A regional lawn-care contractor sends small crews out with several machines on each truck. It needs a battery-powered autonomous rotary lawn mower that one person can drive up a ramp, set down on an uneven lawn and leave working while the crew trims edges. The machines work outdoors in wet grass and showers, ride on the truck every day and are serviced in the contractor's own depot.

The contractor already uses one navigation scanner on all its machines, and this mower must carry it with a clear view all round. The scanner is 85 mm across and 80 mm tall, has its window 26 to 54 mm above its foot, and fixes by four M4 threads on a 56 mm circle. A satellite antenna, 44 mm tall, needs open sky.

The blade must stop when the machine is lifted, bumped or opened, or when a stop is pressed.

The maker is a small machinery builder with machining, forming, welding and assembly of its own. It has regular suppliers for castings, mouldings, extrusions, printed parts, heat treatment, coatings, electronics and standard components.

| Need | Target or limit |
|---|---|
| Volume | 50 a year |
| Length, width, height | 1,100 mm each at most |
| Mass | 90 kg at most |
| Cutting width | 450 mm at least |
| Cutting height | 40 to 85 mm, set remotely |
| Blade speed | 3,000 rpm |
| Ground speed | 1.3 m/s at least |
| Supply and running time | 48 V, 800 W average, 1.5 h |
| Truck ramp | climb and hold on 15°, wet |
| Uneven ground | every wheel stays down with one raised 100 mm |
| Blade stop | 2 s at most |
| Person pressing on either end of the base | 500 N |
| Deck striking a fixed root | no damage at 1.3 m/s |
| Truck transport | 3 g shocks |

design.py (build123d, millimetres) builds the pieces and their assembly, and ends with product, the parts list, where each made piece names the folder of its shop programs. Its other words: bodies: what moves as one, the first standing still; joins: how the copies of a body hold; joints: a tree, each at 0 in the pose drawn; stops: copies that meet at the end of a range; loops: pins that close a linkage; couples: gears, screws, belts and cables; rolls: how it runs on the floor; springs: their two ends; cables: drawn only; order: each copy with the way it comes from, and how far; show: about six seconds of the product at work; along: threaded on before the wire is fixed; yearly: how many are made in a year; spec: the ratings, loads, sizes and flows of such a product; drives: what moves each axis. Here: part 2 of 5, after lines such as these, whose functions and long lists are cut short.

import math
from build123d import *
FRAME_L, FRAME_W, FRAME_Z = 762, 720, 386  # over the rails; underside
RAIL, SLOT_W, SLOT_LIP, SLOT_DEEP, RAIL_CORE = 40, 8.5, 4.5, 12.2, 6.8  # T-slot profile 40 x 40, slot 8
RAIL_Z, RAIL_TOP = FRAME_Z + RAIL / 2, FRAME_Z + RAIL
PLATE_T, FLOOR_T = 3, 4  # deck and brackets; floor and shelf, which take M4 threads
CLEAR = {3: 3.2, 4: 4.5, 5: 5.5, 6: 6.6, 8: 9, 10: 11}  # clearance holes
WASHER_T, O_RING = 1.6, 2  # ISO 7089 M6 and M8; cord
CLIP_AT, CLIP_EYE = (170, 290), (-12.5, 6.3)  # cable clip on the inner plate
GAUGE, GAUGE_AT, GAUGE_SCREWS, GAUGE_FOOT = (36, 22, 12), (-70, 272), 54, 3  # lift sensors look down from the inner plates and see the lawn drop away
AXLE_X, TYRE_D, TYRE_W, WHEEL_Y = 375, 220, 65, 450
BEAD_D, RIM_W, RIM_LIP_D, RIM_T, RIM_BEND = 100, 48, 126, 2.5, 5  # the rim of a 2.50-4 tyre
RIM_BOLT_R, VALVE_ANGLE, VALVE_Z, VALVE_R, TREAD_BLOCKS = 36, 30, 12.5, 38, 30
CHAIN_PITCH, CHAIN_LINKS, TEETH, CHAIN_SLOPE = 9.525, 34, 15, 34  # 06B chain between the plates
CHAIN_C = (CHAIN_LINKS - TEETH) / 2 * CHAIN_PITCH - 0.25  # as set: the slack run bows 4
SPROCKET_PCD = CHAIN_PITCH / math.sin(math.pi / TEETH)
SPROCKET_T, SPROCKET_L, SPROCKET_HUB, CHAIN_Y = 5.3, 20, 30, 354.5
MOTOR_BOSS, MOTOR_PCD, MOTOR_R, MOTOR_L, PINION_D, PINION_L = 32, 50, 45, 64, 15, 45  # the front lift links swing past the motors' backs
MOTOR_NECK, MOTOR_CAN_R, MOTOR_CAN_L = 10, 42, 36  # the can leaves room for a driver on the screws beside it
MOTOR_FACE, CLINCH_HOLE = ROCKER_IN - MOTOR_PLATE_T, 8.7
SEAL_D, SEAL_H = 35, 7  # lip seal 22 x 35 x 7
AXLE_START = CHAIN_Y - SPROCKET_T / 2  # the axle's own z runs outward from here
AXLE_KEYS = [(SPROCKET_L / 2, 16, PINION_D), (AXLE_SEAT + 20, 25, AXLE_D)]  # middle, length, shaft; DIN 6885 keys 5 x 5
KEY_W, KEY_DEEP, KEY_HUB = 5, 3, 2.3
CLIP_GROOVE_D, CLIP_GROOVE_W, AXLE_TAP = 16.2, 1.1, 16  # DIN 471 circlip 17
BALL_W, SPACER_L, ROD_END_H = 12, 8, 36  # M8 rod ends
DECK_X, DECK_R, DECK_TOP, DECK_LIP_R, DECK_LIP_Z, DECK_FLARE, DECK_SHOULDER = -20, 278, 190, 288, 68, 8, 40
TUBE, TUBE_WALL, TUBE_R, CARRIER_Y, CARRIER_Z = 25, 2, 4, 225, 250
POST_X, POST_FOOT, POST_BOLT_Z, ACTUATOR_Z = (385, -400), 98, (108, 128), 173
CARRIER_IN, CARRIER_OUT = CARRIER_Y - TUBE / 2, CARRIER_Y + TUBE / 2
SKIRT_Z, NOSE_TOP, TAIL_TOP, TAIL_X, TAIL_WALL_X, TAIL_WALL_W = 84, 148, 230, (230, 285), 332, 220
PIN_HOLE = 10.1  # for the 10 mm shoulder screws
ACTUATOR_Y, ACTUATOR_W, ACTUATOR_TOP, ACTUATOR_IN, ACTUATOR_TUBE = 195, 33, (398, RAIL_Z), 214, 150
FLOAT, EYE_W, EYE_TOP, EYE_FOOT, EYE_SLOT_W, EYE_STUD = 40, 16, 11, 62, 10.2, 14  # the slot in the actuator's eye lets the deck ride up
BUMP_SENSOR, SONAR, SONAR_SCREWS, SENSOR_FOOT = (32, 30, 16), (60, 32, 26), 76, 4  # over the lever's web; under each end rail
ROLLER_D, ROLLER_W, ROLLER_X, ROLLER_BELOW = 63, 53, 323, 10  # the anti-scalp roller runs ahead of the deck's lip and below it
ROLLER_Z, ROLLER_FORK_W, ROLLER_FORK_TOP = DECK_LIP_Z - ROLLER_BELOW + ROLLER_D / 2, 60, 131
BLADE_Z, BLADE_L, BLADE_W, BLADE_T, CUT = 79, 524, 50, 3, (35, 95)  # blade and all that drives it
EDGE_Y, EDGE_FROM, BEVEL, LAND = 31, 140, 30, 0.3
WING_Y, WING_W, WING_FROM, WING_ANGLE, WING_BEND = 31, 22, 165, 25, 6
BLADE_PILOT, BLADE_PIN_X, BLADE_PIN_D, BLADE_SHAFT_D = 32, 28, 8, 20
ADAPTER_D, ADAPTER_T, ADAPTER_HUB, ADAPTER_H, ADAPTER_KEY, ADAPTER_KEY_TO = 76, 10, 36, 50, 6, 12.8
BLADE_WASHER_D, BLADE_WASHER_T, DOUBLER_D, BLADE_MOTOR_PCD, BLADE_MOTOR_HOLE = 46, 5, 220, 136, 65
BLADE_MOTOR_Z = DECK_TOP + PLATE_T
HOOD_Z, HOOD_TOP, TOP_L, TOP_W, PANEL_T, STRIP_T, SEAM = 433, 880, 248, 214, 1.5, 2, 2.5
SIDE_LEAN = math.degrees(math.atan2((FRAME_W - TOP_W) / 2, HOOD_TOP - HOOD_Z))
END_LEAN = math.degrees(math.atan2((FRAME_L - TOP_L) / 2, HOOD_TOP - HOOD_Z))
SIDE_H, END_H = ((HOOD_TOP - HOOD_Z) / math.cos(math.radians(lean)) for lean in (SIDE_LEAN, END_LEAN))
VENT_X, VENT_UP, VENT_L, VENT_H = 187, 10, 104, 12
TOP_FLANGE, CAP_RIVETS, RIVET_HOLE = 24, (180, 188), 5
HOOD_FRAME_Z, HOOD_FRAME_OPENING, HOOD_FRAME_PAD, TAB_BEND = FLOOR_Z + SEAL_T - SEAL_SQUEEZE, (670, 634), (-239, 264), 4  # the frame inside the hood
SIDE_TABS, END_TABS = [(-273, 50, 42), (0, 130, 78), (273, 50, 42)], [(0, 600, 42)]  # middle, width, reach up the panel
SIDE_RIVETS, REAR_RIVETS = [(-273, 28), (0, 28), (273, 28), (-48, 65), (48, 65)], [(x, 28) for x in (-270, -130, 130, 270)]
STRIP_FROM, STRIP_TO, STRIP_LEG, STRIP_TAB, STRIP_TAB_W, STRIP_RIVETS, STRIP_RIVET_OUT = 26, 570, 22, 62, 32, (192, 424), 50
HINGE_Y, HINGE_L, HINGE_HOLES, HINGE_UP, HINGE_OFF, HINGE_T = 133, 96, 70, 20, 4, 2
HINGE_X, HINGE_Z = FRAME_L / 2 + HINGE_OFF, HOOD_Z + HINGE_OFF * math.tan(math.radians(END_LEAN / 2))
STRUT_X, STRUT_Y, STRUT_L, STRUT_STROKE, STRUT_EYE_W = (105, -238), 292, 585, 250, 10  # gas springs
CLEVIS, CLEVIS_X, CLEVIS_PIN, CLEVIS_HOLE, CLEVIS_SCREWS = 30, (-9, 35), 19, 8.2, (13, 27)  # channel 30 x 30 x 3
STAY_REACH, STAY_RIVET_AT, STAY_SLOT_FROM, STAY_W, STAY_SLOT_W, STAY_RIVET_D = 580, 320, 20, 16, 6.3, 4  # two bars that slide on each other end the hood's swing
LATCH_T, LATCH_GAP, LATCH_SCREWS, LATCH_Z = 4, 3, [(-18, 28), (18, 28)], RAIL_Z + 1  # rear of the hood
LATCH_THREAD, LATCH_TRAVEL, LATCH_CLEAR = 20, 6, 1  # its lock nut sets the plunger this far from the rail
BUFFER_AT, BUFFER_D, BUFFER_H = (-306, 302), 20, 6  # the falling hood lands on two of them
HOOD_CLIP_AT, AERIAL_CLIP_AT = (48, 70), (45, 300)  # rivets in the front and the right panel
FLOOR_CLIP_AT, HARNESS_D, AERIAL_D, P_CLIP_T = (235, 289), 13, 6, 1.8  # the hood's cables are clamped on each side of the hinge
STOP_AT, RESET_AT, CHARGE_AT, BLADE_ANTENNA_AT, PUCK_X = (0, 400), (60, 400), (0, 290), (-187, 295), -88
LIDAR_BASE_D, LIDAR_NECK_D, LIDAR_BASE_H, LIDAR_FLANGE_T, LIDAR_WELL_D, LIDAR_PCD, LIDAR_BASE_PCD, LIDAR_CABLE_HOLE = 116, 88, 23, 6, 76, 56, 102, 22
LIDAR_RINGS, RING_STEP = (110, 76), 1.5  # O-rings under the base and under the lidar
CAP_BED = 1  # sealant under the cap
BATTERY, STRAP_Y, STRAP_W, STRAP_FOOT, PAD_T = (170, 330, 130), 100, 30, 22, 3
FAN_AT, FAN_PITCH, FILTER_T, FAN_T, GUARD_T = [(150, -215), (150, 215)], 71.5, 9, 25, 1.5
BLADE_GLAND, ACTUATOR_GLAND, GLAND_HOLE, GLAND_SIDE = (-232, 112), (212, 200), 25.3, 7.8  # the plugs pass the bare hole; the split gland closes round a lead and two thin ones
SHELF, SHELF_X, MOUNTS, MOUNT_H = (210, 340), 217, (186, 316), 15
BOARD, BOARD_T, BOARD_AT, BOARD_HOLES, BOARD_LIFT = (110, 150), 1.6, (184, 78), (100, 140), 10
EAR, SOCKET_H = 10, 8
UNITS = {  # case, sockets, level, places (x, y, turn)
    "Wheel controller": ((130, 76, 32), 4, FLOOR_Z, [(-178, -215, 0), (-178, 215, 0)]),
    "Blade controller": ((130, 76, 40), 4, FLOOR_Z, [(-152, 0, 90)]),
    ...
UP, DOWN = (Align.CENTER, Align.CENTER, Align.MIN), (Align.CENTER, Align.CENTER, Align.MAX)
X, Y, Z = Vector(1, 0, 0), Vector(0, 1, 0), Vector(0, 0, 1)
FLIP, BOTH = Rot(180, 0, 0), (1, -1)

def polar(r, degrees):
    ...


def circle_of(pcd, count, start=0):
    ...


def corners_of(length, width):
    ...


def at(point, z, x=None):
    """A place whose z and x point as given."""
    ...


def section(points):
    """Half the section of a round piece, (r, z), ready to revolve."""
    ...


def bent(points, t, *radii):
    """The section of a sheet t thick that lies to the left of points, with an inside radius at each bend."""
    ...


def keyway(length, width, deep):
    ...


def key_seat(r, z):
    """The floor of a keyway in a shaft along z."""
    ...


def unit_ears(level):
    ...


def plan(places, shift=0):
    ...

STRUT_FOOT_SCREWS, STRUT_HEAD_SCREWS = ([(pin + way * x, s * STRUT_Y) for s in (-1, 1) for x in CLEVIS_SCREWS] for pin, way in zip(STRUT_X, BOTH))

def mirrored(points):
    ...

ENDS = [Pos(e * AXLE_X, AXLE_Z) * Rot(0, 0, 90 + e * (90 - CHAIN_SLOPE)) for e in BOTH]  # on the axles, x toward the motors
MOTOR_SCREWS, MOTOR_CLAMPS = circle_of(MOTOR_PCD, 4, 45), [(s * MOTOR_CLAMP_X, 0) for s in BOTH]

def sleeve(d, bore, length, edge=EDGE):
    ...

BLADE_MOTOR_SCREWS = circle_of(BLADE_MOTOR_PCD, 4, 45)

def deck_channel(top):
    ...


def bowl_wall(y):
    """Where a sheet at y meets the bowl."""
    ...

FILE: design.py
def make_deck_nose():
    post = POST_X[1] - DECK_X
    with BuildPart() as part:
        extrude(Pos(post - TUBE / 2) * deck_channel(NOSE_TOP), TUBE / 2 - post - bowl_wall(CARRIER_IN - 8), dir=X)
        Cylinder(DECK_R, 4 * NOSE_TOP, mode=Mode.SUBTRACT)
        with Locations(*[at((post, 0, z), Y) for z in POST_BOLT_Z]):
            Hole(CLEAR[6] / 2)
    return part.part


def make_deck_tail():
    """Two cheeks for the posts, and a wall where a bagging mower has its chute."""
    post, (back, front), cheek, seam = POST_X[0] - DECK_X, TAIL_X, TAIL_TOP - 12, bowl_wall(CARRIER_IN - PLATE_T)
    toe = POST_BOLT_Z[1] + 10
    with BuildPart() as part:
        extrude(deck_channel(TAIL_TOP), post + TUBE, dir=X)
        with BuildSketch(Plane.XZ):
            Polygon((seam, SKIRT_Z), (TAIL_WALL_X, SKIRT_Z), (post + TUBE / 2, POST_FOOT), (post + TUBE / 2, toe), (post - TUBE, toe), (front + 20, 168), (front, cheek - 20), (front, TAIL_TOP + 1),
                    (back, TAIL_TOP + 1), (back, cheek), (seam, NOSE_TOP), align=None)
        extrude(amount=FRAME_W, both=True, mode=Mode.INTERSECT)
        extrude(Plane.XZ * bent([(TAIL_WALL_X, POST_FOOT + 6), (TAIL_WALL_X, TAIL_TOP), (back - 8, TAIL_TOP), (165, DECK_TOP + 2.5)], PLATE_T, 4, 4), TAIL_WALL_W / 2, both=True)
        with BuildSketch(Plane.YZ.offset(TAIL_WALL_X)):  # the roller's bracket is welded into this notch
            with Locations((0, POST_FOOT)):
                RectangleRounded(ROLLER_FORK_W + 0.6, 2 * (ROLLER_FORK_TOP - POST_FOOT), 6)
        extrude(amount=2 * PLATE_T, both=True, mode=Mode.SUBTRACT)
        with Locations(*[at((post, 0, z), Y) for z in POST_BOLT_Z]):
            Hole(CLEAR[6] / 2)
    return part.part


def make_roller_bracket():
    half, foot, front = ROLLER_FORK_W / 2, ROLLER_Z - 14, ROLLER_X + 16
    back = bowl_wall(half - 8)
    with BuildPart() as part:
        extrude(Plane.YZ.offset(back) * bent([(half, foot), (half, ROLLER_FORK_TOP), (-half, ROLLER_FORK_TOP), (-half, foot)], PLATE_T, 4, 4), front - back, dir=X)
        chamfer(part.edges().filter_by(Axis.Y).group_by(Axis.Z)[0].group_by(Axis.X)[0], 18)  # clear of the bowl's lip
        fillet(part.edges().filter_by(Axis.Y).group_by(Axis.Z)[0].group_by(Axis.X)[-1], 10)
        Cylinder(DECK_R, 4 * ROLLER_FORK_TOP, mode=Mode.SUBTRACT)
        with Locations(at((ROLLER_X, 0, ROLLER_Z), Y)):
            Hole(PIN_HOLE / 2)
    return part.part


def make_deck_doubler():
    with BuildPart() as part:
        Cylinder(DOUBLER_D / 2, PLATE_T, align=UP)
        Hole(BLADE_MOTOR_HOLE / 2)
        with Locations(*BLADE_MOTOR_SCREWS):
            Hole(CLEAR[8] / 2)
    return part.part


BEVEL_OUT = LAND / math.tan(math.radians(BEVEL))  # the bevel's plane meets the underside this far ahead of the edge


def make_blade(ground=True):
    """It turns clockwise, seen from above."""
    tip, half = BLADE_L / 2, BLADE_W / 2
    end = [(EDGE_FROM - 12, -half), (EDGE_FROM, -EDGE_Y), (tip, -EDGE_Y), (tip, half)]
    rise = polar(WING_W, WING_ANGLE)
    wing = Plane.YZ.offset(WING_FROM) * bent([(0, 0), (WING_Y, 0), (WING_Y + rise[0], rise[1])], BLADE_T, WING_BEND)
    bevel = Plane.YZ.offset(EDGE_FROM - 20) * Face(Wire.make_polygon([(-EDGE_Y - BEVEL_OUT, 0), (Vector(-EDGE_Y - BEVEL_OUT, 0) + Vector(polar(8, BEVEL))), (-EDGE_Y - BEVEL_OUT, 4)]))
    with BuildPart() as part:
        with BuildSketch():
            Polygon(*end, *[(-x, -y) for x, y in end], align=None)
            Circle((BLADE_PILOT + 0.1) / 2, mode=Mode.SUBTRACT)
            with GridLocations(2 * BLADE_PIN_X, 0, 2, 1):
                Circle((BLADE_PIN_D + 0.5) / 2, mode=Mode.SUBTRACT)
        extrude(amount=BLADE_T)
        for turn in (Rot(0, 0, 0), Rot(0, 0, 180)):
            extrude(turn * wing, tip - WING_FROM, dir=(turn * Pos(X)).position)
            if ground:
                extrude(turn * bevel, tip, dir=(turn * Pos(X)).position, mode=Mode.SUBTRACT)
    return part.part


PILOT_L = BLADE_T - 0.3
ADAPTER_LOWER = [(BLADE_PILOT / 2 - 0.55, -PILOT_L), (BLADE_PILOT / 2 - 0.05, 0.5 - PILOT_L), (BLADE_PILOT / 2 - 0.05, 0), (ADAPTER_D / 2, 0)]
ADAPTER_UPPER = [(ADAPTER_D / 2, ADAPTER_T), (ADAPTER_HUB / 2 + 2, ADAPTER_T), (ADAPTER_HUB / 2, ADAPTER_T + 2), (ADAPTER_HUB / 2, ADAPTER_H - 1), (ADAPTER_HUB / 2 - 1, ADAPTER_H)]


def make_blade_adapter():
    with BuildPart() as part:
        revolve(section([(0, -PILOT_L), *ADAPTER_LOWER, *ADAPTER_UPPER, (0, ADAPTER_H)]), Axis.Z)
        with Locations((0, 0, ADAPTER_H)):
            CounterSinkHole(BLADE_SHAFT_D / 2, BLADE_SHAFT_D / 2 + 0.5, counter_sink_angle=90)
        Box(ADAPTER_KEY_TO, ADAPTER_KEY, 3 * ADAPTER_H, align=(Align.MIN, Align.CENTER, Align.CENTER), mode=Mode.SUBTRACT)
        with GridLocations(2 * BLADE_PIN_X, 0, 2, 1):
            Hole(BLADE_PIN_D / 2)
    return part.part


def make_blade_washer():
    return sleeve(BLADE_WASHER_D, CLEAR[10], BLADE_WASHER_T, 0)


# ---------------------------------------------------------------- hood
# A panel's own frame: x along its lower edge, y up the slope, z outward from its outer face.
HALF_TURNS = [Rot(0, 0, 0), Rot(0, 0, 180)]
SIDE_PANELS = [turn * Pos(0, -FRAME_W / 2, HOOD_Z) * Rot(90 - SIDE_LEAN, 0, 0) for turn in HALF_TURNS]  # right, left
END_PANELS = [turn * Pos(FRAME_L / 2, 0, HOOD_Z) * Rot(0, 0, 90) * Rot(90 - END_LEAN, 0, 0) for turn in HALF_TURNS]  # front, rear
FOLD = Plane(SIDE_PANELS[0]).z_dir.get_angle(Plane(END_PANELS[0]).z_dir)
STRIP_LEGS = [Rot(-s * FOLD / 2, 0, 0) for s in BOTH]


def corner_place(side, end):
    """x up the seam, on the line where the panels' inner faces meet; z outward."""
    a, b = Plane(side), Plane(end)
    foot = Vector(b.origin.X, a.origin.Y, HOOD_Z)
    head = Vector(math.copysign(TOP_L / 2, foot.X), math.copysign(TOP_W / 2, foot.Y), HOOD_TOP)
    return at(foot - (a.z_dir + b.z_dir) * (PANEL_T / (1 + a.z_dir.dot(b.z_dir))), a.z_dir + b.z_dir, head - foot)


CORNERS = [corner_place(side, end) for side in SIDE_PANELS for end in END_PANELS]
CORNER_RIVETS = [corner * leg * Pos(x, s * STRIP_RIVET_OUT, PANEL_T) for corner in CORNERS for s, leg in zip(BOTH, STRIP_LEGS) for x in STRIP_RIVETS]


def rivets_on(panel):
    places = [Plane(panel).to_local_coords(rivet.position) for rivet in CORNER_RIVETS]
    return [(p.X, p.Y) for p in places if abs(p.Z) < 0.01]


def hood_panel(width, top_width, height, lean, holes, vents=()):
    """Its top is bent in as a flange, mitred at both ends, on which the cap is bedded."""
    inward = polar(TOP_FLANGE, lean - 90)
    half, top, root = width / 2 - SEAM, top_width / 2 - SEAM, 2.1
    with BuildPart() as part:
        extrude(Plane.YZ * bent([(height + inward[0], inward[1]), (height, 0), (0, 0)], PANEL_T, 2), width / 2, both=True)
        with BuildSketch():
            Polygon((-half, 0), (half, 0), (top, height - 4), (top, 2 * height), (-top, 2 * height), (-top, height - 4), align=None)
            for vent in vents:
                with Locations(vent):
                    RectangleRounded(VENT_L, VENT_H, 1.5, mode=Mode.SUBTRACT)
            for places, d in holes:
                with Locations(*places):
                    Circle(d / 2, mode=Mode.SUBTRACT)
        extrude(amount=2 * TOP_FLANGE, both=True, mode=Mode.INTERSECT)
        with BuildSketch(Plane(Pos(0, height) * Rot(lean - 90, 0, 0))):
            Polygon((top, root), (top, root + TOP_FLANGE), (top - TOP_FLANGE, root + TOP_FLANGE), align=None)
            mirror(about=Plane.YZ)
        extrude(amount=2 * PANEL_T, both=True, mode=Mode.SUBTRACT)
    return part.part


def side_panel(holes):
    with BuildPart() as part:
        add(hood_panel(FRAME_L, TOP_L, SIDE_H, SIDE_LEAN, [(SIDE_RIVETS + rivets_on(SIDE_PANELS[0]), RIVET_HOLE), *holes], mirrored([(VENT_X, VENT_UP)])))
        with Locations(*[SIDE_PANELS[0].inverse() * Pos(s * CAP_RIVETS[0] / 2, -CAP_RIVETS[1] / 2, HOOD_TOP) for s in BOTH]):
            Hole(RIVET_HOLE / 2, 2 * PANEL_T)
    return part.part


def make_right_panel():
    return side_panel([([BLADE_ANTENNA_AT], 12.3), ([AERIAL_CLIP_AT], RIVET_HOLE)])


def make_left_panel():
    return side_panel([])


def end_panel(holes):
    return hood_panel(FRAME_W, TOP_W, END_H, END_LEAN, [(rivets_on(END_PANELS[0]), RIVET_HOLE), *holes])


HINGE_RIVETS = mirrored([(HINGE_Y + s * HINGE_HOLES / 2, HINGE_UP) for s in BOTH])


def make_front_panel():
    return end_panel([(HINGE_RIVETS + mirrored([HOOD_CLIP_AT]), RIVET_HOLE)])


def make_rear_panel():
    return end_panel([(LATCH_SCREWS, CLEAR[6]), (REAR_RIVETS, RIVET_HOLE), ([STOP_AT], 22.3), ([RESET_AT, CHARGE_AT], 16.2)])  # 22 mm stop button; 16 mm button and socket


def make_corner_strip():
    y, z = polar(STRIP_TAB, -FOLD / 2)
    with BuildPart() as part:
        extrude(Plane.YZ.offset(STRIP_FROM) * bent([(y, z), (0, 0), (-y, z)], STRIP_T, STRIP_T), STRIP_TO - STRIP_FROM, dir=X)
        for s, leg in zip(BOTH, STRIP_LEGS):
            with BuildSketch(Plane(leg)):  # narrow between the rivet tabs
                with Locations((STRIP_TO / 2, s * (STRIP_LEG + STRIP_TAB / 2))):
                    Rectangle(2 * STRIP_TO, STRIP_TAB)
                with Locations(*[(x, s * STRIP_TAB / 2) for x in STRIP_RIVETS]):
                    RectangleRounded(STRIP_TAB_W, STRIP_TAB, 5, mode=Mode.SUBTRACT)
                with Locations(*[(x, s * STRIP_RIVET_OUT) for x in STRIP_RIVETS]):
                    Circle(RIVET_HOLE / 2)
            extrude(amount=2 * STRIP_T, both=True, mode=Mode.SUBTRACT)
    return part.part


def make_seam_sealant():
    """Gunned into the groove between two panels, down to the strip and up to the cap."""
    half = math.radians(FOLD / 2)
    with BuildPart() as part:
        for x, edge in ((STRIP_FROM, 1.15), (STRIP_TO, 2.8), (STRIP_TO + 5, 1.15)):
            side = [(edge * math.cos(half) + t * math.sin(half), t * math.cos(half) - edge * math.sin(half)) for t in (-1.2, PANEL_T)]
            with BuildSketch(Plane.YZ.offset(x)):
                Polygon(*side, *[(-y, z) for y, z in side[::-1]], align=None)
        loft(ruled=True)
        with Locations(at((0, 0, -2 * STRIP_T / math.cos(half)), X)):
            Cylinder(2 * STRIP_T, 3 * STRIP_TO, mode=Mode.SUBTRACT)
    return part.part


def make_cap_sealant():
    with BuildPart() as part:
        with BuildSketch():
            Rectangle(TOP_L, TOP_W)
            Rectangle(TOP_L - 2 * TOP_FLANGE, TOP_W - 2 * TOP_FLANGE, mode=Mode.SUBTRACT)
            with GridLocations(*CAP_RIVETS, 2, 2):
                Circle(RIVET_HOLE / 2, mode=Mode.SUBTRACT)
        extrude(amount=CAP_BED)
    return part.part


MAGNET_SCREWS = plan(unit_ears(HOOD_FRAME_Z + PLATE_T))
FRAME_RIVETS = [panel * Pos(place) for panel, places in (*[(side, SIDE_RIVETS) for side in SIDE_PANELS], (END_PANELS[1], REAR_RIVETS)) for place in places]
TAB_HOLES = [*[(place, RIVET_HOLE) for place in FRAME_RIVETS + [END_PANELS[0] * Pos(rivet) for rivet in HINGE_RIVETS]], *[(END_PANELS[1] * Pos(screw), CLEAR[6]) for screw in LATCH_SCREWS]]


def tab_section(span, lean, reach):
    """A tab of the hood frame against the inside of a panel, and where the frame's edge lies."""
    corner, up = Vector(span / 2, HOOD_Z) - Vector(polar(PANEL_T, lean)), Vector(polar(1, 90 + lean))
    apex = corner + up * ((HOOD_FRAME_Z - corner.Y) / up.Y)
    edge = apex.X - (TAB_BEND + PLATE_T) * math.tan(math.radians(45 + lean / 2)) - 1.5
    return Plane.YZ * bent([(edge - 2, HOOD_FRAME_Z), apex, corner + up * reach], PLATE_T, TAB_BEND), edge


def make_hood_frame():
    """A flat ring that ties hinges, latch and gas springs together and presses the seal. Rain from the vents falls outside it."""
    sides, ends = (FRAME_W, SIDE_LEAN), (FRAME_L, END_LEAN)
    with BuildPart() as part:
        with BuildSketch(Plane.XY.offset(HOOD_FRAME_Z)) as ring:
            Rectangle(*[2 * tab_section(*face, END_TABS[0][2])[1] for face in (ends, sides)])
            chamfer(ring.vertices(), 10)
            (x, y), (pad_x, pad_y) = (size / 2 for size in HOOD_FRAME_OPENING), HOOD_FRAME_PAD
            half = [(-x, -pad_y), (pad_x, -pad_y), (pad_x, -y), (x, -y)]
            Polygon(*half, *[(u, -v) for u, v in half[::-1]], align=None, mode=Mode.SUBTRACT)
            fillet([v for v in ring.vertices() if abs(v.Y) < y + 1], 5)
            for places, d in ((STRUT_HEAD_SCREWS, CLEAR[5]), (MAGNET_SCREWS, CLEAR[4])):
                with Locations(*places):
                    Circle(d / 2, mode=Mode.SUBTRACT)
        extrude(amount=PLATE_T)
        for k, (face, tabs) in enumerate([(sides, SIDE_TABS), (ends, END_TABS)] * 2):
            for middle, width, reach in tabs:
                extrude(Rot(0, 0, 90 * k) * Pos(middle, 0, 0) * tab_section(*face, reach)[0], width / 2, both=True)
        for place, d in TAB_HOLES:
            with Locations(place):
                Hole(d / 2, PANEL_T + PLATE_T + 0.5)
    return part.part


LIDAR_BASE_SCREWS, LIDAR_SCREWS = circle_of(LIDAR_BASE_PCD, 4, 45), circle_of(LIDAR_PCD, 4, 45)


def make_hood_cap():
    with BuildPart() as part:
        with BuildSketch():
            RectangleRounded(TOP_L + 4, TOP_W + 4, 3)
            for places, d in ((corners_of(*CAP_RIVETS), RIVET_HOLE), (LIDAR_BASE_SCREWS, CLEAR[5]), ([(0, 0)], LIDAR_CABLE_HOLE), ([(PUCK_X, 0)], 12.3)):
                with Locations(*places):
                    Circle(d / 2, mode=Mode.SUBTRACT)
        extrude(amount=STRIP_T)
    return part.part


LIDAR_BASE_FOOT = [(LIDAR_RINGS[0] / 2, 0), (LIDAR_RINGS[0] / 2, RING_STEP), (LIDAR_BASE_D / 2, RING_STEP)]
LIDAR_BASE_OUTSIDE = [(LIDAR_BASE_D / 2, LIDAR_FLANGE_T - 0.5), (LIDAR_BASE_D / 2 - 0.5, LIDAR_FLANGE_T), (LIDAR_NECK_D / 2, LIDAR_FLANGE_T),
                      (LIDAR_NECK_D / 2, LIDAR_BASE_H - RING_STEP), (LIDAR_RINGS[1] / 2, LIDAR_BASE_H - RING_STEP), (LIDAR_RINGS[1] / 2, LIDAR_BASE_H)]


def make_lidar_base():
    with BuildPart() as part:
        revolve(section([(0, 0), *LIDAR_BASE_FOOT, *LIDAR_BASE_OUTSIDE, (0, LIDAR_BASE_H)]), Axis.Z)
        with Locations(FLIP):
            CounterBoreHole(LIDAR_CABLE_HOLE / 2, LIDAR_WELL_D / 2, LIDAR_BASE_H - LIDAR_FLANGE_T)
        with Locations(*LIDAR_BASE_SCREWS):
            Hole(CLEAR[5] / 2)
        with Locations(*LIDAR_SCREWS):
            Hole(CLEAR[4] / 2)
    return part.part


LATCH_X = -FRAME_L / 2 - LATCH_GAP
LATCH_KNEE = HOOD_Z - LATCH_GAP / math.tan(math.radians(END_LEAN))


def make_latch_plate():
    """In the rear panel's frame."""
    knee = -LATCH_GAP / math.sin(math.radians(END_LEAN))
    foot = Vector(knee, 0) + Vector(polar(LATCH_KNEE - LATCH_Z + 13, 180 + END_LEAN))
    with BuildPart() as part:
        extrude(Plane.YZ * bent([foot, (knee, 0), (42, 0)], LATCH_T, LATCH_T), 30, both=True)
        with Locations(*LATCH_SCREWS):
            Hole(CLEAR[6] / 2)
        with Locations(END_PANELS[1].inverse() * at((LATCH_X, 0, LATCH_Z), X)):
            Hole(12 / 2, 2 * LATCH_T)  # M12 x 1.5
    return part.part


def make_stay_bar():
    """Its rivet runs in the slot of the other bar."""
    slot_to = STAY_REACH - STAY_RIVET_AT - (STAY_SLOT_W - 6) / 2
    with BuildPart() as part:
        with BuildSketch():
            with Locations((STAY_RIVET_AT / 2, 0)):
                SlotCenterToCenter(STAY_RIVET_AT + 1, STAY_W)
            Circle(CLEVIS_HOLE / 2, mode=Mode.SUBTRACT)
            with Locations((STAY_RIVET_AT, 0)):
                Circle((STAY_RIVET_D + 0.1) / 2, mode=Mode.SUBTRACT)
            with Locations(((STAY_SLOT_FROM + slot_to) / 2, 0)):
                SlotCenterToCenter(slot_to - STAY_SLOT_FROM, STAY_SLOT_W, mode=Mode.SUBTRACT)
        extrude(amount=PLATE_T)
    return part.part


def make_safety_board():
    with BuildPart() as part:
        with BuildSketch():
            Rectangle(*BOARD)
            with GridLocations(*BOARD_HOLES, 2, 2):
                Circle(CLEAR[3] / 2, mode=Mode.SUBTRACT)
        extrude(amount=BOARD_T)
    return part.part


# ---------------------------------------------------------------- standard parts
SOCKET = {3: 2, 4: 2.5, 5: 3, 6: 4, 8: 5, 10: 6}
BUTTON_HEAD = {3: (5.7, 1.65), 4: (7.6, 2.2), 5: (9.5, 2.75), 6: (10.5, 3.3), 8: (14, 4.4)}
NUT = {4: (7, 3.2, 5), 5: (8, 4.7, 6.2), 6: (10, 5.2, 7), 8: (13, 6.8, 9.2)}


def hexagon(af, start, height):
    with BuildPart() as part:
        with BuildSketch(Plane.XY.offset(start)):
            RegularPolygon(af / 2, 6, major_radius=False)
        extrude(amount=height)
    return part.part


def round_part(*points):
    with BuildPart() as part:
        revolve(section(points), Axis.Z)
    return part.part


def socket_screw(d, length, head, af):
    with BuildPart() as part:
        revolve(section([(0, -length), (d / 2 - 0.5, -length), (d / 2, 0.5 - length), *head, (0, head[-1][1])]), Axis.Z)
        add(hexagon(af, head[-1][1], -0.4 * d), mode=Mode.SUBTRACT)
    return part.part


def make_button_screw(d, length):
    r, k = BUTTON_HEAD[d][0] / 2, BUTTON_HEAD[d][1]
    return socket_screw(d, length, [(d / 2, 0), (r, 0), (r, 0.15 * k), (0.9 * r, 0.42 * k), (0.7 * r, 0.74 * k), (0.44 * r, k)], SOCKET[d])


def make_cap_screw(d, length):
    r = {4: 3.5, 6: 5}[d]
    return socket_screw(d, length, [(d / 2, 0), (r, 0), (r, 0.9 * d), (0.9 * r, d)], d - 1)


def make_countersunk_screw():
    return socket_screw(5, 12, [(2.5, -3.1), (5.6, 0)], 3)


def make_set_screw():
    return socket_screw(5, 8, [(2.5, 0)], 2.5)


def make_shoulder_screw(d, length):
    """ISO 7379; the shoulder, in the upper part of its tolerance, seats on z = 0."""
    m, thread, head, k = {8: (6, 11, 13, 5.5), 10: (8, 13, 16, 7)}[d]
    top = length + 0.2
    return socket_screw(m, thread, [(m / 2, 0), (d / 2, 0), (d / 2, top), (head / 2, top), (head / 2, top + k - 0.5), (head / 2 - 0.5, top + k)], d / 2)


def make_hex_bolt(d, length, af, k, flange=0):
    with BuildPart() as part:
        add(hexagon(af, 0, k))
        revolve(section([(0, 0), (0.6 * af, 0), (0.6 * af, k - 0.07 * af), (0.48 * af, k), (0, k)]), Axis.Z, mode=Mode.INTERSECT)
        if flange:
            revolve(section([(0, 0), (flange / 2, 0), (flange / 2, 0.15 * d), (af / 2, 0.3 * d), (0, 0.3 * d)]), Axis.Z)
        Cylinder(d / 2, length, align=DOWN)
    return part.part


def make_lock_nut(d):
    af, hex_h, h = NUT[d]
    with BuildPart() as part:
        add(hexagon(af, 0, hex_h))
        revolve(section([(0, 0), (af / 2, 0), (0.6 * af, 0.7), (0.6 * af, hex_h - 0.7), (af / 2, hex_h), (0, hex_h)]), Axis.Z, mode=Mode.INTERSECT)
        revolve(section([(0, hex_h), (0.47 * af, hex_h), (0.4 * af, h), (0, h)]), Axis.Z)
        Hole(d / 2)
    return part.part


def make_thin_nut(d, af, h):
    with BuildPart() as part:
        add(hexagon(af, 0, h))
        Hole(d / 2)
    return part.part


def make_pin(d, length, align=UP):
    with BuildPart() as part:
        Cylinder(d / 2, length, align=align)
        chamfer(part.edges().filter_by(GeomType.CIRCLE), 0.6)
    return part.part


def make_slot_nut():
    half = [(3.9, 1.2), (3.9, 0), (6.75, 0), (6.75, -4), (4.35, -6.4)]
    with BuildPart() as part:
        with BuildSketch(Plane.YZ.offset(-8)):
            Polygon(*half[::-1], *[(-y, z) for y, z in half], align=None)
        extrude(amount=22)
        with Locations((11.65, 0, -5.95)):
            Sphere(1.75)  # the sprung ball
        Hole(3)
    return part.part


def make_rivet(grip):
    return round_part((0, 0.6), (1.5, 0.6), (1.5, 2), (3.3, 1.6), (5, 0.7), (5, 0), (2.4, 0), (2.4, -grip), (3.2, -grip - 0.4), (3.5, -grip - 1.9), (2.6, -grip - 4.8), (2, -grip - 6.5), (0, -grip - 6.5))


def make_stay_rivet():
    """The shoulder seats on z = 0."""
    r, top = STAY_RIVET_D / 2, PLATE_T + 0.5
    return round_part((0, -PLATE_T - 1.2), (2.6, -PLATE_T - 1.2), (3.4, -PLATE_T), (r, -PLATE_T), (r, 0), (3, 0), (3, top), (5, top), (5, top + 1.5), (0, top + 1.5))


def make_plastics_screw():
    return round_part((0, -13), (1.75, -10.2), (1.75, 0), (3.3, 0), (3.3, 1.8), (2.3, 2.9), (0, 2.9))


def make_spring_pin():
    with BuildPart() as part:
        add(make_pin(BLADE_PIN_D, 12))
        Hole(BLADE_PIN_D / 2 - 1.5)
        Box(1, BLADE_PIN_D, 12, align=(Align.CENTER, Align.MIN, Align.MIN), mode=Mode.SUBTRACT)
    return part.part


def make_clinch_nut():
    return round_part((3, -0.9), (CLINCH_HOLE / 2, -0.9), (CLINCH_HOLE / 2, 0), (5.5, 0), (5.5, 4), (3, 4))


def make_flanged_bush(bore, d, length, flange, t=1):
    return round_part((bore / 2, t), (bore / 2, t - length), (d / 2 - 0.45, t - length), (d / 2, t + 0.8 - length), (d / 2, 0), (flange / 2, 0), (flange / 2, t))


def make_o_ring(bore):
    with BuildPart() as part:
        Torus((bore + O_RING) / 2, O_RING / 2)
    return part.part


def make_roller():
    r, w, hub = ROLLER_D / 2, ROLLER_W / 2, 10
    end = [(10.3 / 2, w), (hub, w), (hub, 4), (r - 6, 4), (r - 6, w), (r - 3, w), (r, w - 3)]
    return round_part(*end, *[(x, -z) for x, z in end[::-1]])


def make_key(width, length):
    with BuildPart() as part:
        add(keyway(length, width, width))
        chamfer(part.faces().filter_by(Axis.Z).edges(), 0.3)
    return part.part


def make_circlip():
    with BuildPart() as part:
        with BuildSketch():
            with Locations((0, 0.45)):
                Circle(9.95)
            with Locations((-3.35, -8.4), (3.35, -8.4)):
                RectangleRounded(3.4, 6, 0.6)
            Circle(CLIP_GROOVE_D / 2, mode=Mode.SUBTRACT)
            Rectangle(3.3, 16, align=(Align.CENTER, Align.MAX), mode=Mode.SUBTRACT)
            with Locations((-3.35, -9.6), (3.35, -9.6)):
                Circle(0.85, mode=Mode.SUBTRACT)
        extrude(amount=1)
    return part.part


def make_shaft_seal():
    return round_part((17, 0), (17.5, 0.7), (17.5, 6.3), (17, SEAL_H), (15.8, SEAL_H), (15.7, 2), (13.1, 2), (13.5, 6.2), (12.6, 6.6), (11, 5), (12.4, 2), (12.5, 0))


def make_tube_plug():
    inner = TUBE - 2 * TUBE_WALL + 0.08  # over its ribs
    with BuildPart() as part:
        with BuildSketch():
            RectangleRounded(TUBE, TUBE, TUBE_R)
        extrude(amount=4)
        fillet(part.faces().sort_by(Axis.Z)[-1].edges(), 1.6)
        with BuildSketch():
            RectangleRounded(inner, inner, TUBE_R - TUBE_WALL)
            Rectangle(inner - 4, inner - 4, mode=Mode.SUBTRACT)
        extrude(amount=-7)
    return part.part


def make_rod_end():
    """Female, M8: the ball's centre is the origin, its bore runs along y, the shank points to -z."""
    with BuildPart() as part:
        Cylinder(11, 9, rotation=(90, 0, 0))
        fillet(part.edges().filter_by(GeomType.CIRCLE), 1.3)
        with Locations((0, 0, -ROD_END_H)):
            Cylinder(6.25, 26.5, align=UP)
            add(hexagon(14, 0, 5))
            Hole(4, 16)
        Sphere(7.97, mode=Mode.SUBTRACT)
    return part.part


def make_rod_end_ball():
    with BuildPart() as part:
        Sphere(7.94)
        Box(16, BALL_W, 16, mode=Mode.INTERSECT)
        with Locations(Plane.XZ):
            Hole(4)
    return part.part

def make_sprocket():
    """06B-1, a gap toward +x, the teeth centred on z = 0, the hub toward +z."""
    pitch_r, tip_r, seat, half = SPROCKET_PCD / 2, 24.85, 3.25, SPROCKET_T / 2
    with BuildPart() as part:
        revolve(section([(0, -half), (20, -half), (tip_r, 1.2 - half), (tip_r, half - 1.2), (20, half), (SPROCKET_HUB / 2, half), (SPROCKET_HUB / 2, SPROCKET_L - half), (0, SPROCKET_L - half)]), Axis.Z)
        with BuildSketch():
            with PolarLocations(pitch_r, TEETH):
                Circle(seat)
                Polygon((-1.3, -2.97), (2.5, -4.65), (2.5, 4.65), (-1.3, 2.97), align=None)
        extrude(amount=half, both=True, mode=Mode.SUBTRACT)
        Hole(PINION_D / 2)
        Box(PINION_D / 2 + KEY_HUB, KEY_W, 3 * SPROCKET_L, align=(Align.MIN, Align.CENTER, Align.CENTER), mode=Mode.SUBTRACT)
        with Locations(at((0, SPROCKET_HUB / 2, SET_SCREW_Z), Y)):
            Hole(2.5, SPROCKET_HUB / 2)
    return part.part


SET_SCREW_Z, TOOTH = 12, 360 / TEETH


def chain_pins():
    """Clockwise from the top of the axle's sprocket; the motor's lies at +x."""
    r, run, wrap = SPROCKET_PCD / 2, (CHAIN_LINKS - TEETH) / 2, TEETH / 2
    upper = [Vector(k * CHAIN_C / run, r) if k < run else Vector(CHAIN_C, 0) + Vector(polar(r, 90 - (k - run) * TOOTH)) for k in range(round(run + wrap))]
    return upper + [Vector(CHAIN_C, 0) - p for p in upper]


def make_chain():
    pins = chain_pins()
    links = [Pos((p + q) / 2) * Rot(0, 0, math.degrees(math.atan2(q.Y - p.Y, q.X - p.X))) for p, q in zip(pins, pins[1:] + pins[:1])]
    with BuildPart() as part:
        for places, z, t in ((links[::2], 2.86, 1.4), (links[1::2], 4.3, 1.05)):
            with BuildSketch(Plane.XY.offset(z), Plane.XY.offset(-z - t)):
                with Locations(*places):
                    SlotCenterToCenter(CHAIN_PITCH, 8.26)
            extrude(amount=t)
        with Locations(*pins):
            Cylinder(6.35 / 2, 5.72)
            Cylinder(3.28 / 2, 13.5)
    return part.part


def tyre_room():
    r, w, bead = TYRE_D / 2, TYRE_W / 2, BEAD_D / 2
    with BuildSketch(Plane.XZ) as room:
        with BuildLine():
            ThreePointArc((r - 10, 13 - w), (r - 6, 0), (r - 10, w - 13))
            for s in BOTH:
                ThreePointArc((r - 10, s * (w - 13)), (r - 26, s * (w - 4.5)), (bead + 16, s * 20))
            Polyline((bead + 16, 20), (bead, 17), (bead, -17), (bead + 16, -20))
        make_face()
    return room.sketch


def make_tyre():
    r, w, bead = TYRE_D / 2, TYRE_W / 2, BEAD_D / 2
    with BuildPart() as part:
        with BuildSketch(Plane.XZ):
            with BuildLine():
                Polyline((r, 0), (bead, 0), (bead, RIM_W / 2 - RIM_BEND))
                RadiusArc((bead, RIM_W / 2 - RIM_BEND), (bead + RIM_BEND, RIM_W / 2), RIM_BEND)
                Line((bead + RIM_BEND, RIM_W / 2), (bead + 14, RIM_W / 2))
                ThreePointArc((bead + 14, RIM_W / 2), (r - 26, w), (r - 5, w - 10))
                ThreePointArc((r - 5, w - 10), (r - 1.2, 11), (r, 0))
            make_face()
            mirror(about=Plane.XZ)
            with Locations((r, -7), (r, 7)):
                Rectangle(6, 2.5, mode=Mode.SUBTRACT)
        revolve(axis=Axis.Z)
        revolve(tyre_room(), Axis.Z, mode=Mode.SUBTRACT)
        for s in BOTH:  # shoulder blocks, staggered from side to side
            with PolarLocations(r - 2.5, TREAD_BLOCKS, 90 / TREAD_BLOCKS * s):
                with Locations(Pos(0, 0, s * 19) * Rot(0, -s * 22, 0)):
                    Box(6, 4, 23, mode=Mode.SUBTRACT)
    return part.part


def make_inner_tube():
    with BuildPart() as part:
        revolve(tyre_room(), Axis.Z)
        revolve(offset(tyre_room(), -1.5, mode=Mode.PRIVATE), Axis.Z, mode=Mode.SUBTRACT)
        with Locations(at((*polar(VALVE_R, VALVE_ANGLE), VALVE_Z), polar(1, VALVE_ANGLE))):
            Cylinder(3.5, BEAD_D / 2 + 1 - VALVE_R, align=UP)
        with Locations((*polar(VALVE_R, VALVE_ANGLE), VALVE_Z - 4)):
            Cylinder(4, 18, align=UP)  # the bent valve, with its cap
    return part.part


def make_wheel_motor():
    """Behind the flange at z = 0: the gearbox in the stator's bore, then brake and encoder under the rear cover."""
    r = PINION_D / 2 + 0.1
    with BuildPart() as part:
        revolve(section([(0, -30), (r, -30), (r, 3), (MOTOR_BOSS / 2 - 0.5, 3), (MOTOR_BOSS / 2, 2.5), (MOTOR_BOSS / 2, 0), (30, 0), (31, -1), (31, -MOTOR_NECK), (MOTOR_CAN_R - 2, -MOTOR_NECK),
                         (MOTOR_CAN_R, -MOTOR_NECK - 2), (MOTOR_CAN_R, -MOTOR_CAN_L), (MOTOR_R - 2, -MOTOR_CAN_L), (MOTOR_R, -MOTOR_CAN_L - 2), (MOTOR_R, 3 - MOTOR_L), (MOTOR_R - 3, -MOTOR_L), (0, -MOTOR_L)]), Axis.Z)
        with Locations(at((0, 0, 10 - MOTOR_L), polar(1, 200))):  # the lever that frees the brake, so that the robot can be pushed
            Cylinder(3, 52, align=UP)
            with Locations((0, 0, 52)):
                Cylinder(5, 18, align=UP)
        with Locations(*MOTOR_SCREWS):
            Hole(2.5, 10)
    return part.part


def make_wheel_motor_shaft():
    with BuildPart() as part:
        with Locations((0, 0, -29.5)):
            Cylinder(PINION_D / 2, 29.5 + PINION_L, align=UP)
        chamfer(part.edges().group_by(Axis.Z)[-1], 0.6)
        with Locations(key_seat(PINION_D / 2 - KEY_DEEP, AXLE_START + AXLE_KEYS[0][0] - MOTOR_FACE)):
            add(keyway(AXLE_KEYS[0][1], KEY_W, KEY_W), mode=Mode.SUBTRACT)
    return part.part


BLADE_MOTOR_H, BLADE_KEY_L = 122, 32
ADAPTER_Z = BLADE_Z + BLADE_T
BLADE_KEY_Z, BLADE_SHAFT_END = ADAPTER_Z + ADAPTER_H / 2, ADAPTER_Z + 2


def make_blade_motor():
    with BuildPart() as part:
        revolve(section([(0, 20), (12.6, 20), (12.6, -45), (26, -45), (32, -35), (32, 0), (78, 0), (78, 12), (52, 12), (52, BLADE_MOTOR_H - 12), (56, BLADE_MOTOR_H - 12), (56, BLADE_MOTOR_H - 4), (50, BLADE_MOTOR_H), (0, BLADE_MOTOR_H)]), Axis.Z)
        with Locations((0, 0, 12)):
            with PolarLocations(54, 24, 7.5):
                Box(10, 3, BLADE_MOTOR_H - 28, align=UP)  # cooling ribs
        with Locations(*BLADE_MOTOR_SCREWS):
            Hole(4)
    return part.part


def make_blade_motor_shaft():
    end, shoulder, r = BLADE_SHAFT_END - BLADE_MOTOR_Z, ADAPTER_Z + ADAPTER_H - BLADE_MOTOR_Z, BLADE_SHAFT_D / 2 - 0.01
    with BuildPart() as part:
        revolve(section([(0, end), (r - 0.6, end), (r, end + 0.6), (r, shoulder), (12.5, shoulder), (12.5, -49), (24, -49), (24, -46), (12.5, -46), (12.5, 19.5), (0, 19.5)]), Axis.Z)  # with its slinger
        with Locations(key_seat(BLADE_SHAFT_D / 2 - 3.5, BLADE_KEY_Z - BLADE_MOTOR_Z)):
            add(keyway(BLADE_KEY_L, ADAPTER_KEY, ADAPTER_KEY), mode=Mode.SUBTRACT)
        with Locations((0, 0, end)):
            Hole(5, 25)
    return part.part


ACTUATOR_MOTOR_TOP = 92


def make_actuator():
    """The lower pin runs along y through the origin; the rod points to +z."""
    with BuildPart() as part:
        with BuildSketch(Plane.XZ):
            SlotCenterPoint((0, 7), (0, 14), 20)
        extrude(amount=ACTUATOR_W / 2, both=True)
        with BuildSketch(Plane.XY.offset(13)):
            SlotCenterPoint((-16, 0), (0, 0), ACTUATOR_W - 0.4)
        extrude(amount=28)
        with Locations((-32, 0, 41)):
            Cylinder(15, ACTUATOR_MOTOR_TOP - 41, align=UP)
        with Locations((0, 0, 41)):
            Cylinder(12, ACTUATOR_TUBE - 41, align=UP)
            Cylinder(8.1, ACTUATOR_IN, align=UP, mode=Mode.SUBTRACT)
        with Locations(Plane.XZ):
            Hole(PIN_HOLE / 2)
    return part.part


def make_actuator_rod():
    """Its stud stands on z = 0."""
    length = ACTUATOR_IN - EYE_FOOT - 43
    return round_part((0, -length), (8, -length), (8, 0), (4, 0), (4, EYE_STUD - 0.6), (3.4, EYE_STUD), (0, EYE_STUD))


STRUT_BODY = 312  # from the eye to the tube's mouth


def strut_eye():
    with BuildPart() as part:
        with BuildSketch(Plane.XZ):
            Circle(8)
            Rectangle(13, 20, align=(Align.CENTER, Align.MIN))
            Circle(8.1 / 2, mode=Mode.SUBTRACT)
        extrude(amount=STRUT_EYE_W / 2, both=True)
    return part.part


def make_strut_tube():
    with BuildPart() as part:
        add(strut_eye())
        revolve(section([(0, 20), (7, 20), (9, 23), (9, STRUT_BODY - 1.5), (7.5, STRUT_BODY), (4.1, STRUT_BODY), (4.1, 26), (0, 26)]), Axis.Z)
    return part.part


def make_strut_rod():
    with BuildPart() as part:
        add(strut_eye())
        with Locations((0, 0, 20)):
            Cylinder(4, STRUT_L - STRUT_STROKE - 48, align=UP)
    return part.part


def hinge_leaf(way, reach, hole_at, hole, knuckles):
    """The pin runs along x; the leaf lies on z = -HINGE_OFF and reaches to way * y."""
    pitch = HINGE_L / 5
    with BuildPart() as part:
        with BuildSketch(Plane.XY.offset(-HINGE_OFF)):
            with Locations((0, way * (reach + 4.2) / 2)):
                RectangleRounded(HINGE_L, reach - 4.2, 2)
            with Locations(*[(k * pitch, way * 3) for k in knuckles]):
                Rectangle(pitch - 0.4, 6)
            with Locations(*[(s * HINGE_HOLES / 2, way * hole_at) for s in BOTH]):
                Circle(hole / 2, mode=Mode.SUBTRACT)
        extrude(amount=HINGE_T)
        with Locations(*[at(X * k * pitch, X) for k in knuckles]):
            Cylinder(HINGE_OFF - 0.2, pitch - 0.4)
    return part.part


def make_hinge_fixed_leaf():
    with BuildPart() as part:
        add(hinge_leaf(-1, 38, HINGE_Z - RAIL_Z, CLEAR[6], (-2, 0, 2)))
        Cylinder(1.75, HINGE_L - 1, rotation=(0, 90, 0))
    return part.part


HINGE_RISE = HINGE_OFF * math.tan(math.radians(END_LEAN / 2))  # from the pin up the slope to the panel's edge


def make_hinge_moving_leaf():
    with BuildPart() as part:
        add(hinge_leaf(1, 28, HINGE_UP + HINGE_RISE, RIVET_HOLE, (-1, 1)))
        Cylinder(1.8, HINGE_L, rotation=(0, 90, 0), mode=Mode.SUBTRACT)
    return part.part


def make_plunger_body():
    with BuildPart() as part:
        add(hexagon(14, 0, 7))
        Cylinder(6, LATCH_THREAD, align=DOWN)
        Hole(3.03)
    return part.part


def make_plunger():
    """The bevel faces down, toward -x: the floor's edge pushes the pin back as the hood shuts."""
    tip, bevel = -LATCH_THREAD - LATCH_TRAVEL, 5.5
    with BuildPart() as part:
        add(round_part((0, tip), (3, tip), (3, 7.3), (7.7, 7.3), (8, 14), (12.5, 21), (12.5, 25), (8, 30), (0, 31.3)))
        with BuildSketch(Plane.XZ):
            Polygon((-3.5, tip), (bevel - 3, tip), (-3.5, tip + bevel + 0.5), align=None)
        extrude(amount=4, both=True, mode=Mode.SUBTRACT)
    return part.part


def make_hood_buffer():
    return round_part((0, -BUFFER_H), (0.42 * BUFFER_D, -BUFFER_H), (BUFFER_D / 2, 0), (0, 0))


def panel_fitting(d, length, *outside):
    """A body on z = 0 with a threaded neck through the panel."""
    return round_part((0, -length), (d / 2, -length), (d / 2, 0), *outside, (0, outside[-1][1]))


def make_stop_button():
    return panel_fitting(22, 13, (14.75, 0), (14.75, 10), (13.5, 11))


def make_stop_button_head():
    return round_part((0, 11), (9, 11), (9, 20), (19, 20), (20, 21.5), (20, 30), (17, 36), (10, 39), (0, 39))


def make_stop_button_contacts():
    with BuildPart() as part:
        with Locations((0, 0, -13)):
            Box(29.5, 29.5, 6, align=DOWN)
            Box(20, 38, 34, align=DOWN)
    return part.part


def make_reset_button():
    return round_part((0, -33), (5, -33), (5, -26), (7, -26), (7, -15), (8, -15), (8, 0), (9, 0), (9, 1), (8, 2), (6, 2), (6, 2.3), (0, 2.3))


def make_charge_socket():
    """Its contacts lie deep in the insulator: plus, minus and the pilot."""
    with BuildPart() as part:
        add(panel_fitting(16, 12, (9.5, 0), (9.5, 2.5), (8, 2.5), (8, 9)))
        with Locations((0, 0, 9)):
            with PolarLocations(3.8, 3):
                Hole(1.1, 12)
    return part.part


def make_socket_cap():
    return round_part((0, 9), (7.5, 9), (7.5, 2.5), (10, 2.5), (10, 10.5), (9, 11.5), (0, 11.5))  # 6% under the socket, so that it grips


def make_blade_antenna():
    with BuildPart() as part:
        with BuildSketch():
            with Locations((0, 32)):
                RectangleRounded(44, 100, 6)
        extrude(amount=14)
        fillet(part.faces().sort_by(Axis.Z)[-1].edges(), 3)
        Cylinder(6, 10, align=DOWN)
    return part.part


def make_puck_stem():
    return panel_fitting(12, 10, (10, 0), (10, 3), (6, 5), (6, 30), (22, 33))


def make_puck_dome():
    return round_part((0, 33), (24, 33), (24, 38), (20, 42), (10, 44), (0, 44))


LIDAR_D, LIDAR_WINDOW, LIDAR_H = 85, (26, 54), 80


def make_lidar_body():
    with BuildPart() as part:
        Cylinder(LIDAR_D / 2, LIDAR_WINDOW[0], align=UP)
        chamfer(part.edges().group_by(Axis.Z)[-1], 1)
        with Locations(*LIDAR_SCREWS):
            Hole(2, 9)
    return part.part


def make_lidar_window():
    with BuildPart() as part:
        with Locations((0, 0, LIDAR_WINDOW[0])):
            Cylinder(LIDAR_D / 2 - 1, LIDAR_WINDOW[1] - LIDAR_WINDOW[0], align=UP)
    return part.part


def make_lidar_cap():
    with BuildPart() as part:
        with Locations((0, 0, LIDAR_WINDOW[1])):
            Cylinder(LIDAR_D / 2 + 1, LIDAR_H - LIDAR_WINDOW[1], align=UP)
        fillet(part.edges().group_by(Axis.Z)[-1], 4)
        with Locations((0, 0, LIDAR_H)):
            with PolarLocations(32, 30):
                Box(28, 2, 14, align=DOWN, mode=Mode.SUBTRACT)  # cooling fins
    return part.part


def make_gland():
    with BuildPart() as part:
        revolve(section([(0, -11), (12.5, -11), (12.5, 7), (15, 7), (15, 22), (12, 28), (0, 28)]), Axis.Z)
        add(hexagon(32, 0, 6))
        Hole(5.1)
        with GridLocations(0, 2 * GLAND_SIDE, 1, 2):
            Hole(2.1)
    return part.part


def make_grommet():
    r = LIDAR_CABLE_HOLE / 2
    return round_part((8, -2.5), (r + 1, -2.5), (r + 2, 0), (r, 0), (r, STRIP_T), (r + 2, STRIP_T), (r + 1, STRIP_T + 2.5), (8, STRIP_T + 2.5))


def make_cable_clip():
    """P-clip; its screw is at the origin."""
    with BuildPart() as part:
        with BuildSketch(Plane.XZ):
            with Locations(CLIP_EYE):
                Circle(CLIP_EYE[1])
            with Locations((-3, 0.8)):
                Rectangle(18, 1.6)
            with Locations(CLIP_EYE):
                Circle(4.1, mode=Mode.SUBTRACT)
        extrude(amount=6, both=True)
        Hole(2.65)
    return part.part


def p_clip_eye(d):
    return Vector(-d / 2 - 7.5, 0, d / 2 + 2.3)


def make_p_clip(d):
    """Steel, lined with rubber; its screw is at the origin."""
    eye = p_clip_eye(d)
    with BuildPart() as part:
        with BuildSketch(Plane.XZ):
            with Locations((eye.X, eye.Z)):
                Circle(eye.Z)
            Polygon((eye.X, 0), (6, 0), (6, P_CLIP_T), (eye.X, P_CLIP_T), align=None)
            with Locations((eye.X, eye.Z)):
                Circle(d / 2, mode=Mode.SUBTRACT)
        extrude(amount=6, both=True)
        Hole(2.65)
    return part.part


def eared_sensor(case, screws, foot, hole):
    """A case between two ears, along x."""
    with BuildPart() as part:
        with BuildSketch():
            RectangleRounded(*case[:2], 3)
        extrude(amount=case[2])
        with BuildSketch():
            RectangleRounded(screws + 14, 14, 3)
            with GridLocations(screws, 0, 2, 1):
                Circle(hole / 2, mode=Mode.SUBTRACT)
        extrude(amount=foot)
    return part.part


def make_lift_sensor():
    """Its two lenses look toward +y."""
    with BuildPart() as part:
        add(eared_sensor(GAUGE, GAUGE_SCREWS, GAUGE_FOOT, CLEAR[5]))
        with Locations(*[at((s * GAUGE[0] / 6, GAUGE[1] / 2, GAUGE[2] / 2), Y) for s in BOTH]):
            Hole(4, 1)
    return part.part


def make_near_sensor():
    """Its two transducers look toward +y."""
    with BuildPart() as part:
        add(eared_sensor(SONAR, SONAR_SCREWS, SENSOR_FOOT, CLEAR[6]))
        with Locations(*[at((s * SONAR[0] / 4, SONAR[1] / 2, SONAR[2] / 2), Y) for s in BOTH]):
            Hole(8, 1.5)
    return part.part


def make_bump_sensor():
    """Its tongue lies in the rail's slot, keeps it from turning and carries the lead."""
    with BuildPart() as part:
        Box(*BUMP_SENSOR, align=UP)
        with Locations((4 - BUMP_SENSOR[0] / 2, 0)):
            Box(8, SLOT_W - 0.4, SLOT_LIP, align=DOWN)
        with Locations((0, 0, BUMP_SENSOR[2])):
            CounterBoreHole(CLEAR[6] / 2, 6, BUMP_SENSOR[2] - SENSOR_FOOT)
    return part.part


def make_harness_clamp():
    with BuildPart() as part:
        Box(60, 20, 10, align=UP)
        with Locations((0, 0, 1)):
            Box(54, 20, 7.5, align=UP, mode=Mode.SUBTRACT)
    return part.part


def fan_plate(t):
    with BuildPart() as part:
        with BuildSketch():
            RectangleRounded(80, 80, 3.5)
            with GridLocations(FAN_PITCH, FAN_PITCH, 2, 2):
                Circle(4.3 / 2, mode=Mode.SUBTRACT)
            Circle(38, mode=Mode.SUBTRACT)
        extrude(amount=t)
    return part.part


def make_fan():
    with BuildPart() as part:
        add(fan_plate(FAN_T))
        with Locations((0, 0, FAN_T)):
            Cylinder(17.5, FAN_T - 1, align=DOWN)
            with PolarLocations(27.5, 4):
                Box(22, 4, 3, align=DOWN)
        with PolarLocations(26.5, 7):
            with Locations(Pos(0, 0, 11) * Rot(38, 0, 0)):
                Box(19.5, 19, 1.2)
    return part.part


def make_fan_guard():
    with BuildPart() as part:
        with BuildSketch():
            for r in range(39, 10, -7):
                Circle(r)
                Circle(r - GUARD_T, mode=Mode.SUBTRACT)
            with PolarLocations(29, 4, 45):
                Rectangle(38, 2 * GUARD_T)
            with GridLocations(FAN_PITCH, FAN_PITCH, 2, 2):
                Circle(4)
                Circle(4.3 / 2, mode=Mode.SUBTRACT)
        extrude(amount=GUARD_T)
    return part.part


def make_fan_filter():
    with BuildPart() as part:
        add(fan_plate(FILTER_T))
        with GridLocations(6, 0, 12, 1):
            Box(1, 78, FILTER_T - 2, align=UP)  # pleats
    return part.part


def make_rubber_mount():
    return round_part((0, -6), (2, -6), (2, 0), (7.5, 0), (7.5, MOUNT_H), (2, MOUNT_H), (2, MOUNT_H - 6), (0, MOUNT_H - 6))


def make_board_post():
    with BuildPart() as part:
        add(hexagon(5.5, 0, BOARD_LIFT))
        Cylinder(1.5, 6, align=DOWN)
        with Locations((0, 0, BOARD_LIFT)):
            Hole(1.5, 6)
    return part.part


BATTERY_SOCKETS = [(-55, -45), (-55, 0), (-55, 45), (55, 0)]  # plus, charge, minus, data


def make_battery():
    with BuildPart() as part:
        Box(*BATTERY, align=UP)
        fillet(part.edges().filter_by(Axis.Z) + part.edges().group_by(Axis.Z)[-1], 5)
        with Locations(*[(x, y, BATTERY[2]) for x, y in BATTERY_SOCKETS]):
            Box(18, 22, SOCKET_H, align=UP)
    return part.part


def socket_places(name):
    (length, _, height), count = UNITS[name][:2]
    return [((k - (count - 1) / 2) * length / count, 0, height) for k in range(count)]


def make_unit(name, fins=False, knob=False):
    """A cased unit with two ears and a row of keyed sockets on top."""
    length, width, height = UNITS[name][0]
    with BuildPart() as part:
        with BuildSketch():
            RectangleRounded(length, width, 3)
        extrude(amount=height)
        with BuildSketch():
            RectangleRounded(length + 2 * EAR, 16, 3)
            with GridLocations(length + EAR, 0, 2, 1):
                Circle(CLEAR[4] / 2, mode=Mode.SUBTRACT)
        extrude(amount=2.5)
        for place in socket_places(name):
            with Locations(place):
                Box(12, 16, SOCKET_H, align=UP)
        if fins:
            with Locations(*[(0, s * y, height) for s in BOTH for y in range(14, width // 2 - 4, 7)]):
                Box(length, 3.5, 8, align=DOWN, mode=Mode.SUBTRACT)
        if knob:
            with Locations((0, 0, height)):
                Box(8, 44, 16, align=UP)
    return part.part


# ---------------------------------------------------------------- places
# A rocker's own frame: x along it, y up from the lawn, z outward from the middle of the robot.
SIDES = [turn * Plane.XZ.location for turn in HALF_TURNS]  # right, left
SIDE_NAMES, SIGNS = ["right", "left"], (-1, 1)
WHEELS = ["front right", "rear right", "rear left", "front left"]
DRIVES = [side * end for side in SIDES for end in ENDS]
MOTORS = [drive * Pos(CHAIN_C, 0) for drive in DRIVES]
AXLES = [drive * Rot(0, 0, 90 - 6 * e * TOOTH) for drive, e in zip(DRIVES, 2 * BOTH)]  # x toward the keys; the set screws look toward the rocker's middle, out between the plates
PINIONS = [motor * Rot(0, 0, 2 * e * TOOTH - 90) for motor, e in zip(MOTORS, 2 * BOTH)]
HUBS = [axle * Pos(0, 0, WHEEL_Y) for axle in AXLES]
SPROCKETS = [shaft * Pos(0, 0, CHAIN_Y) for shaft in AXLES + PINIONS]
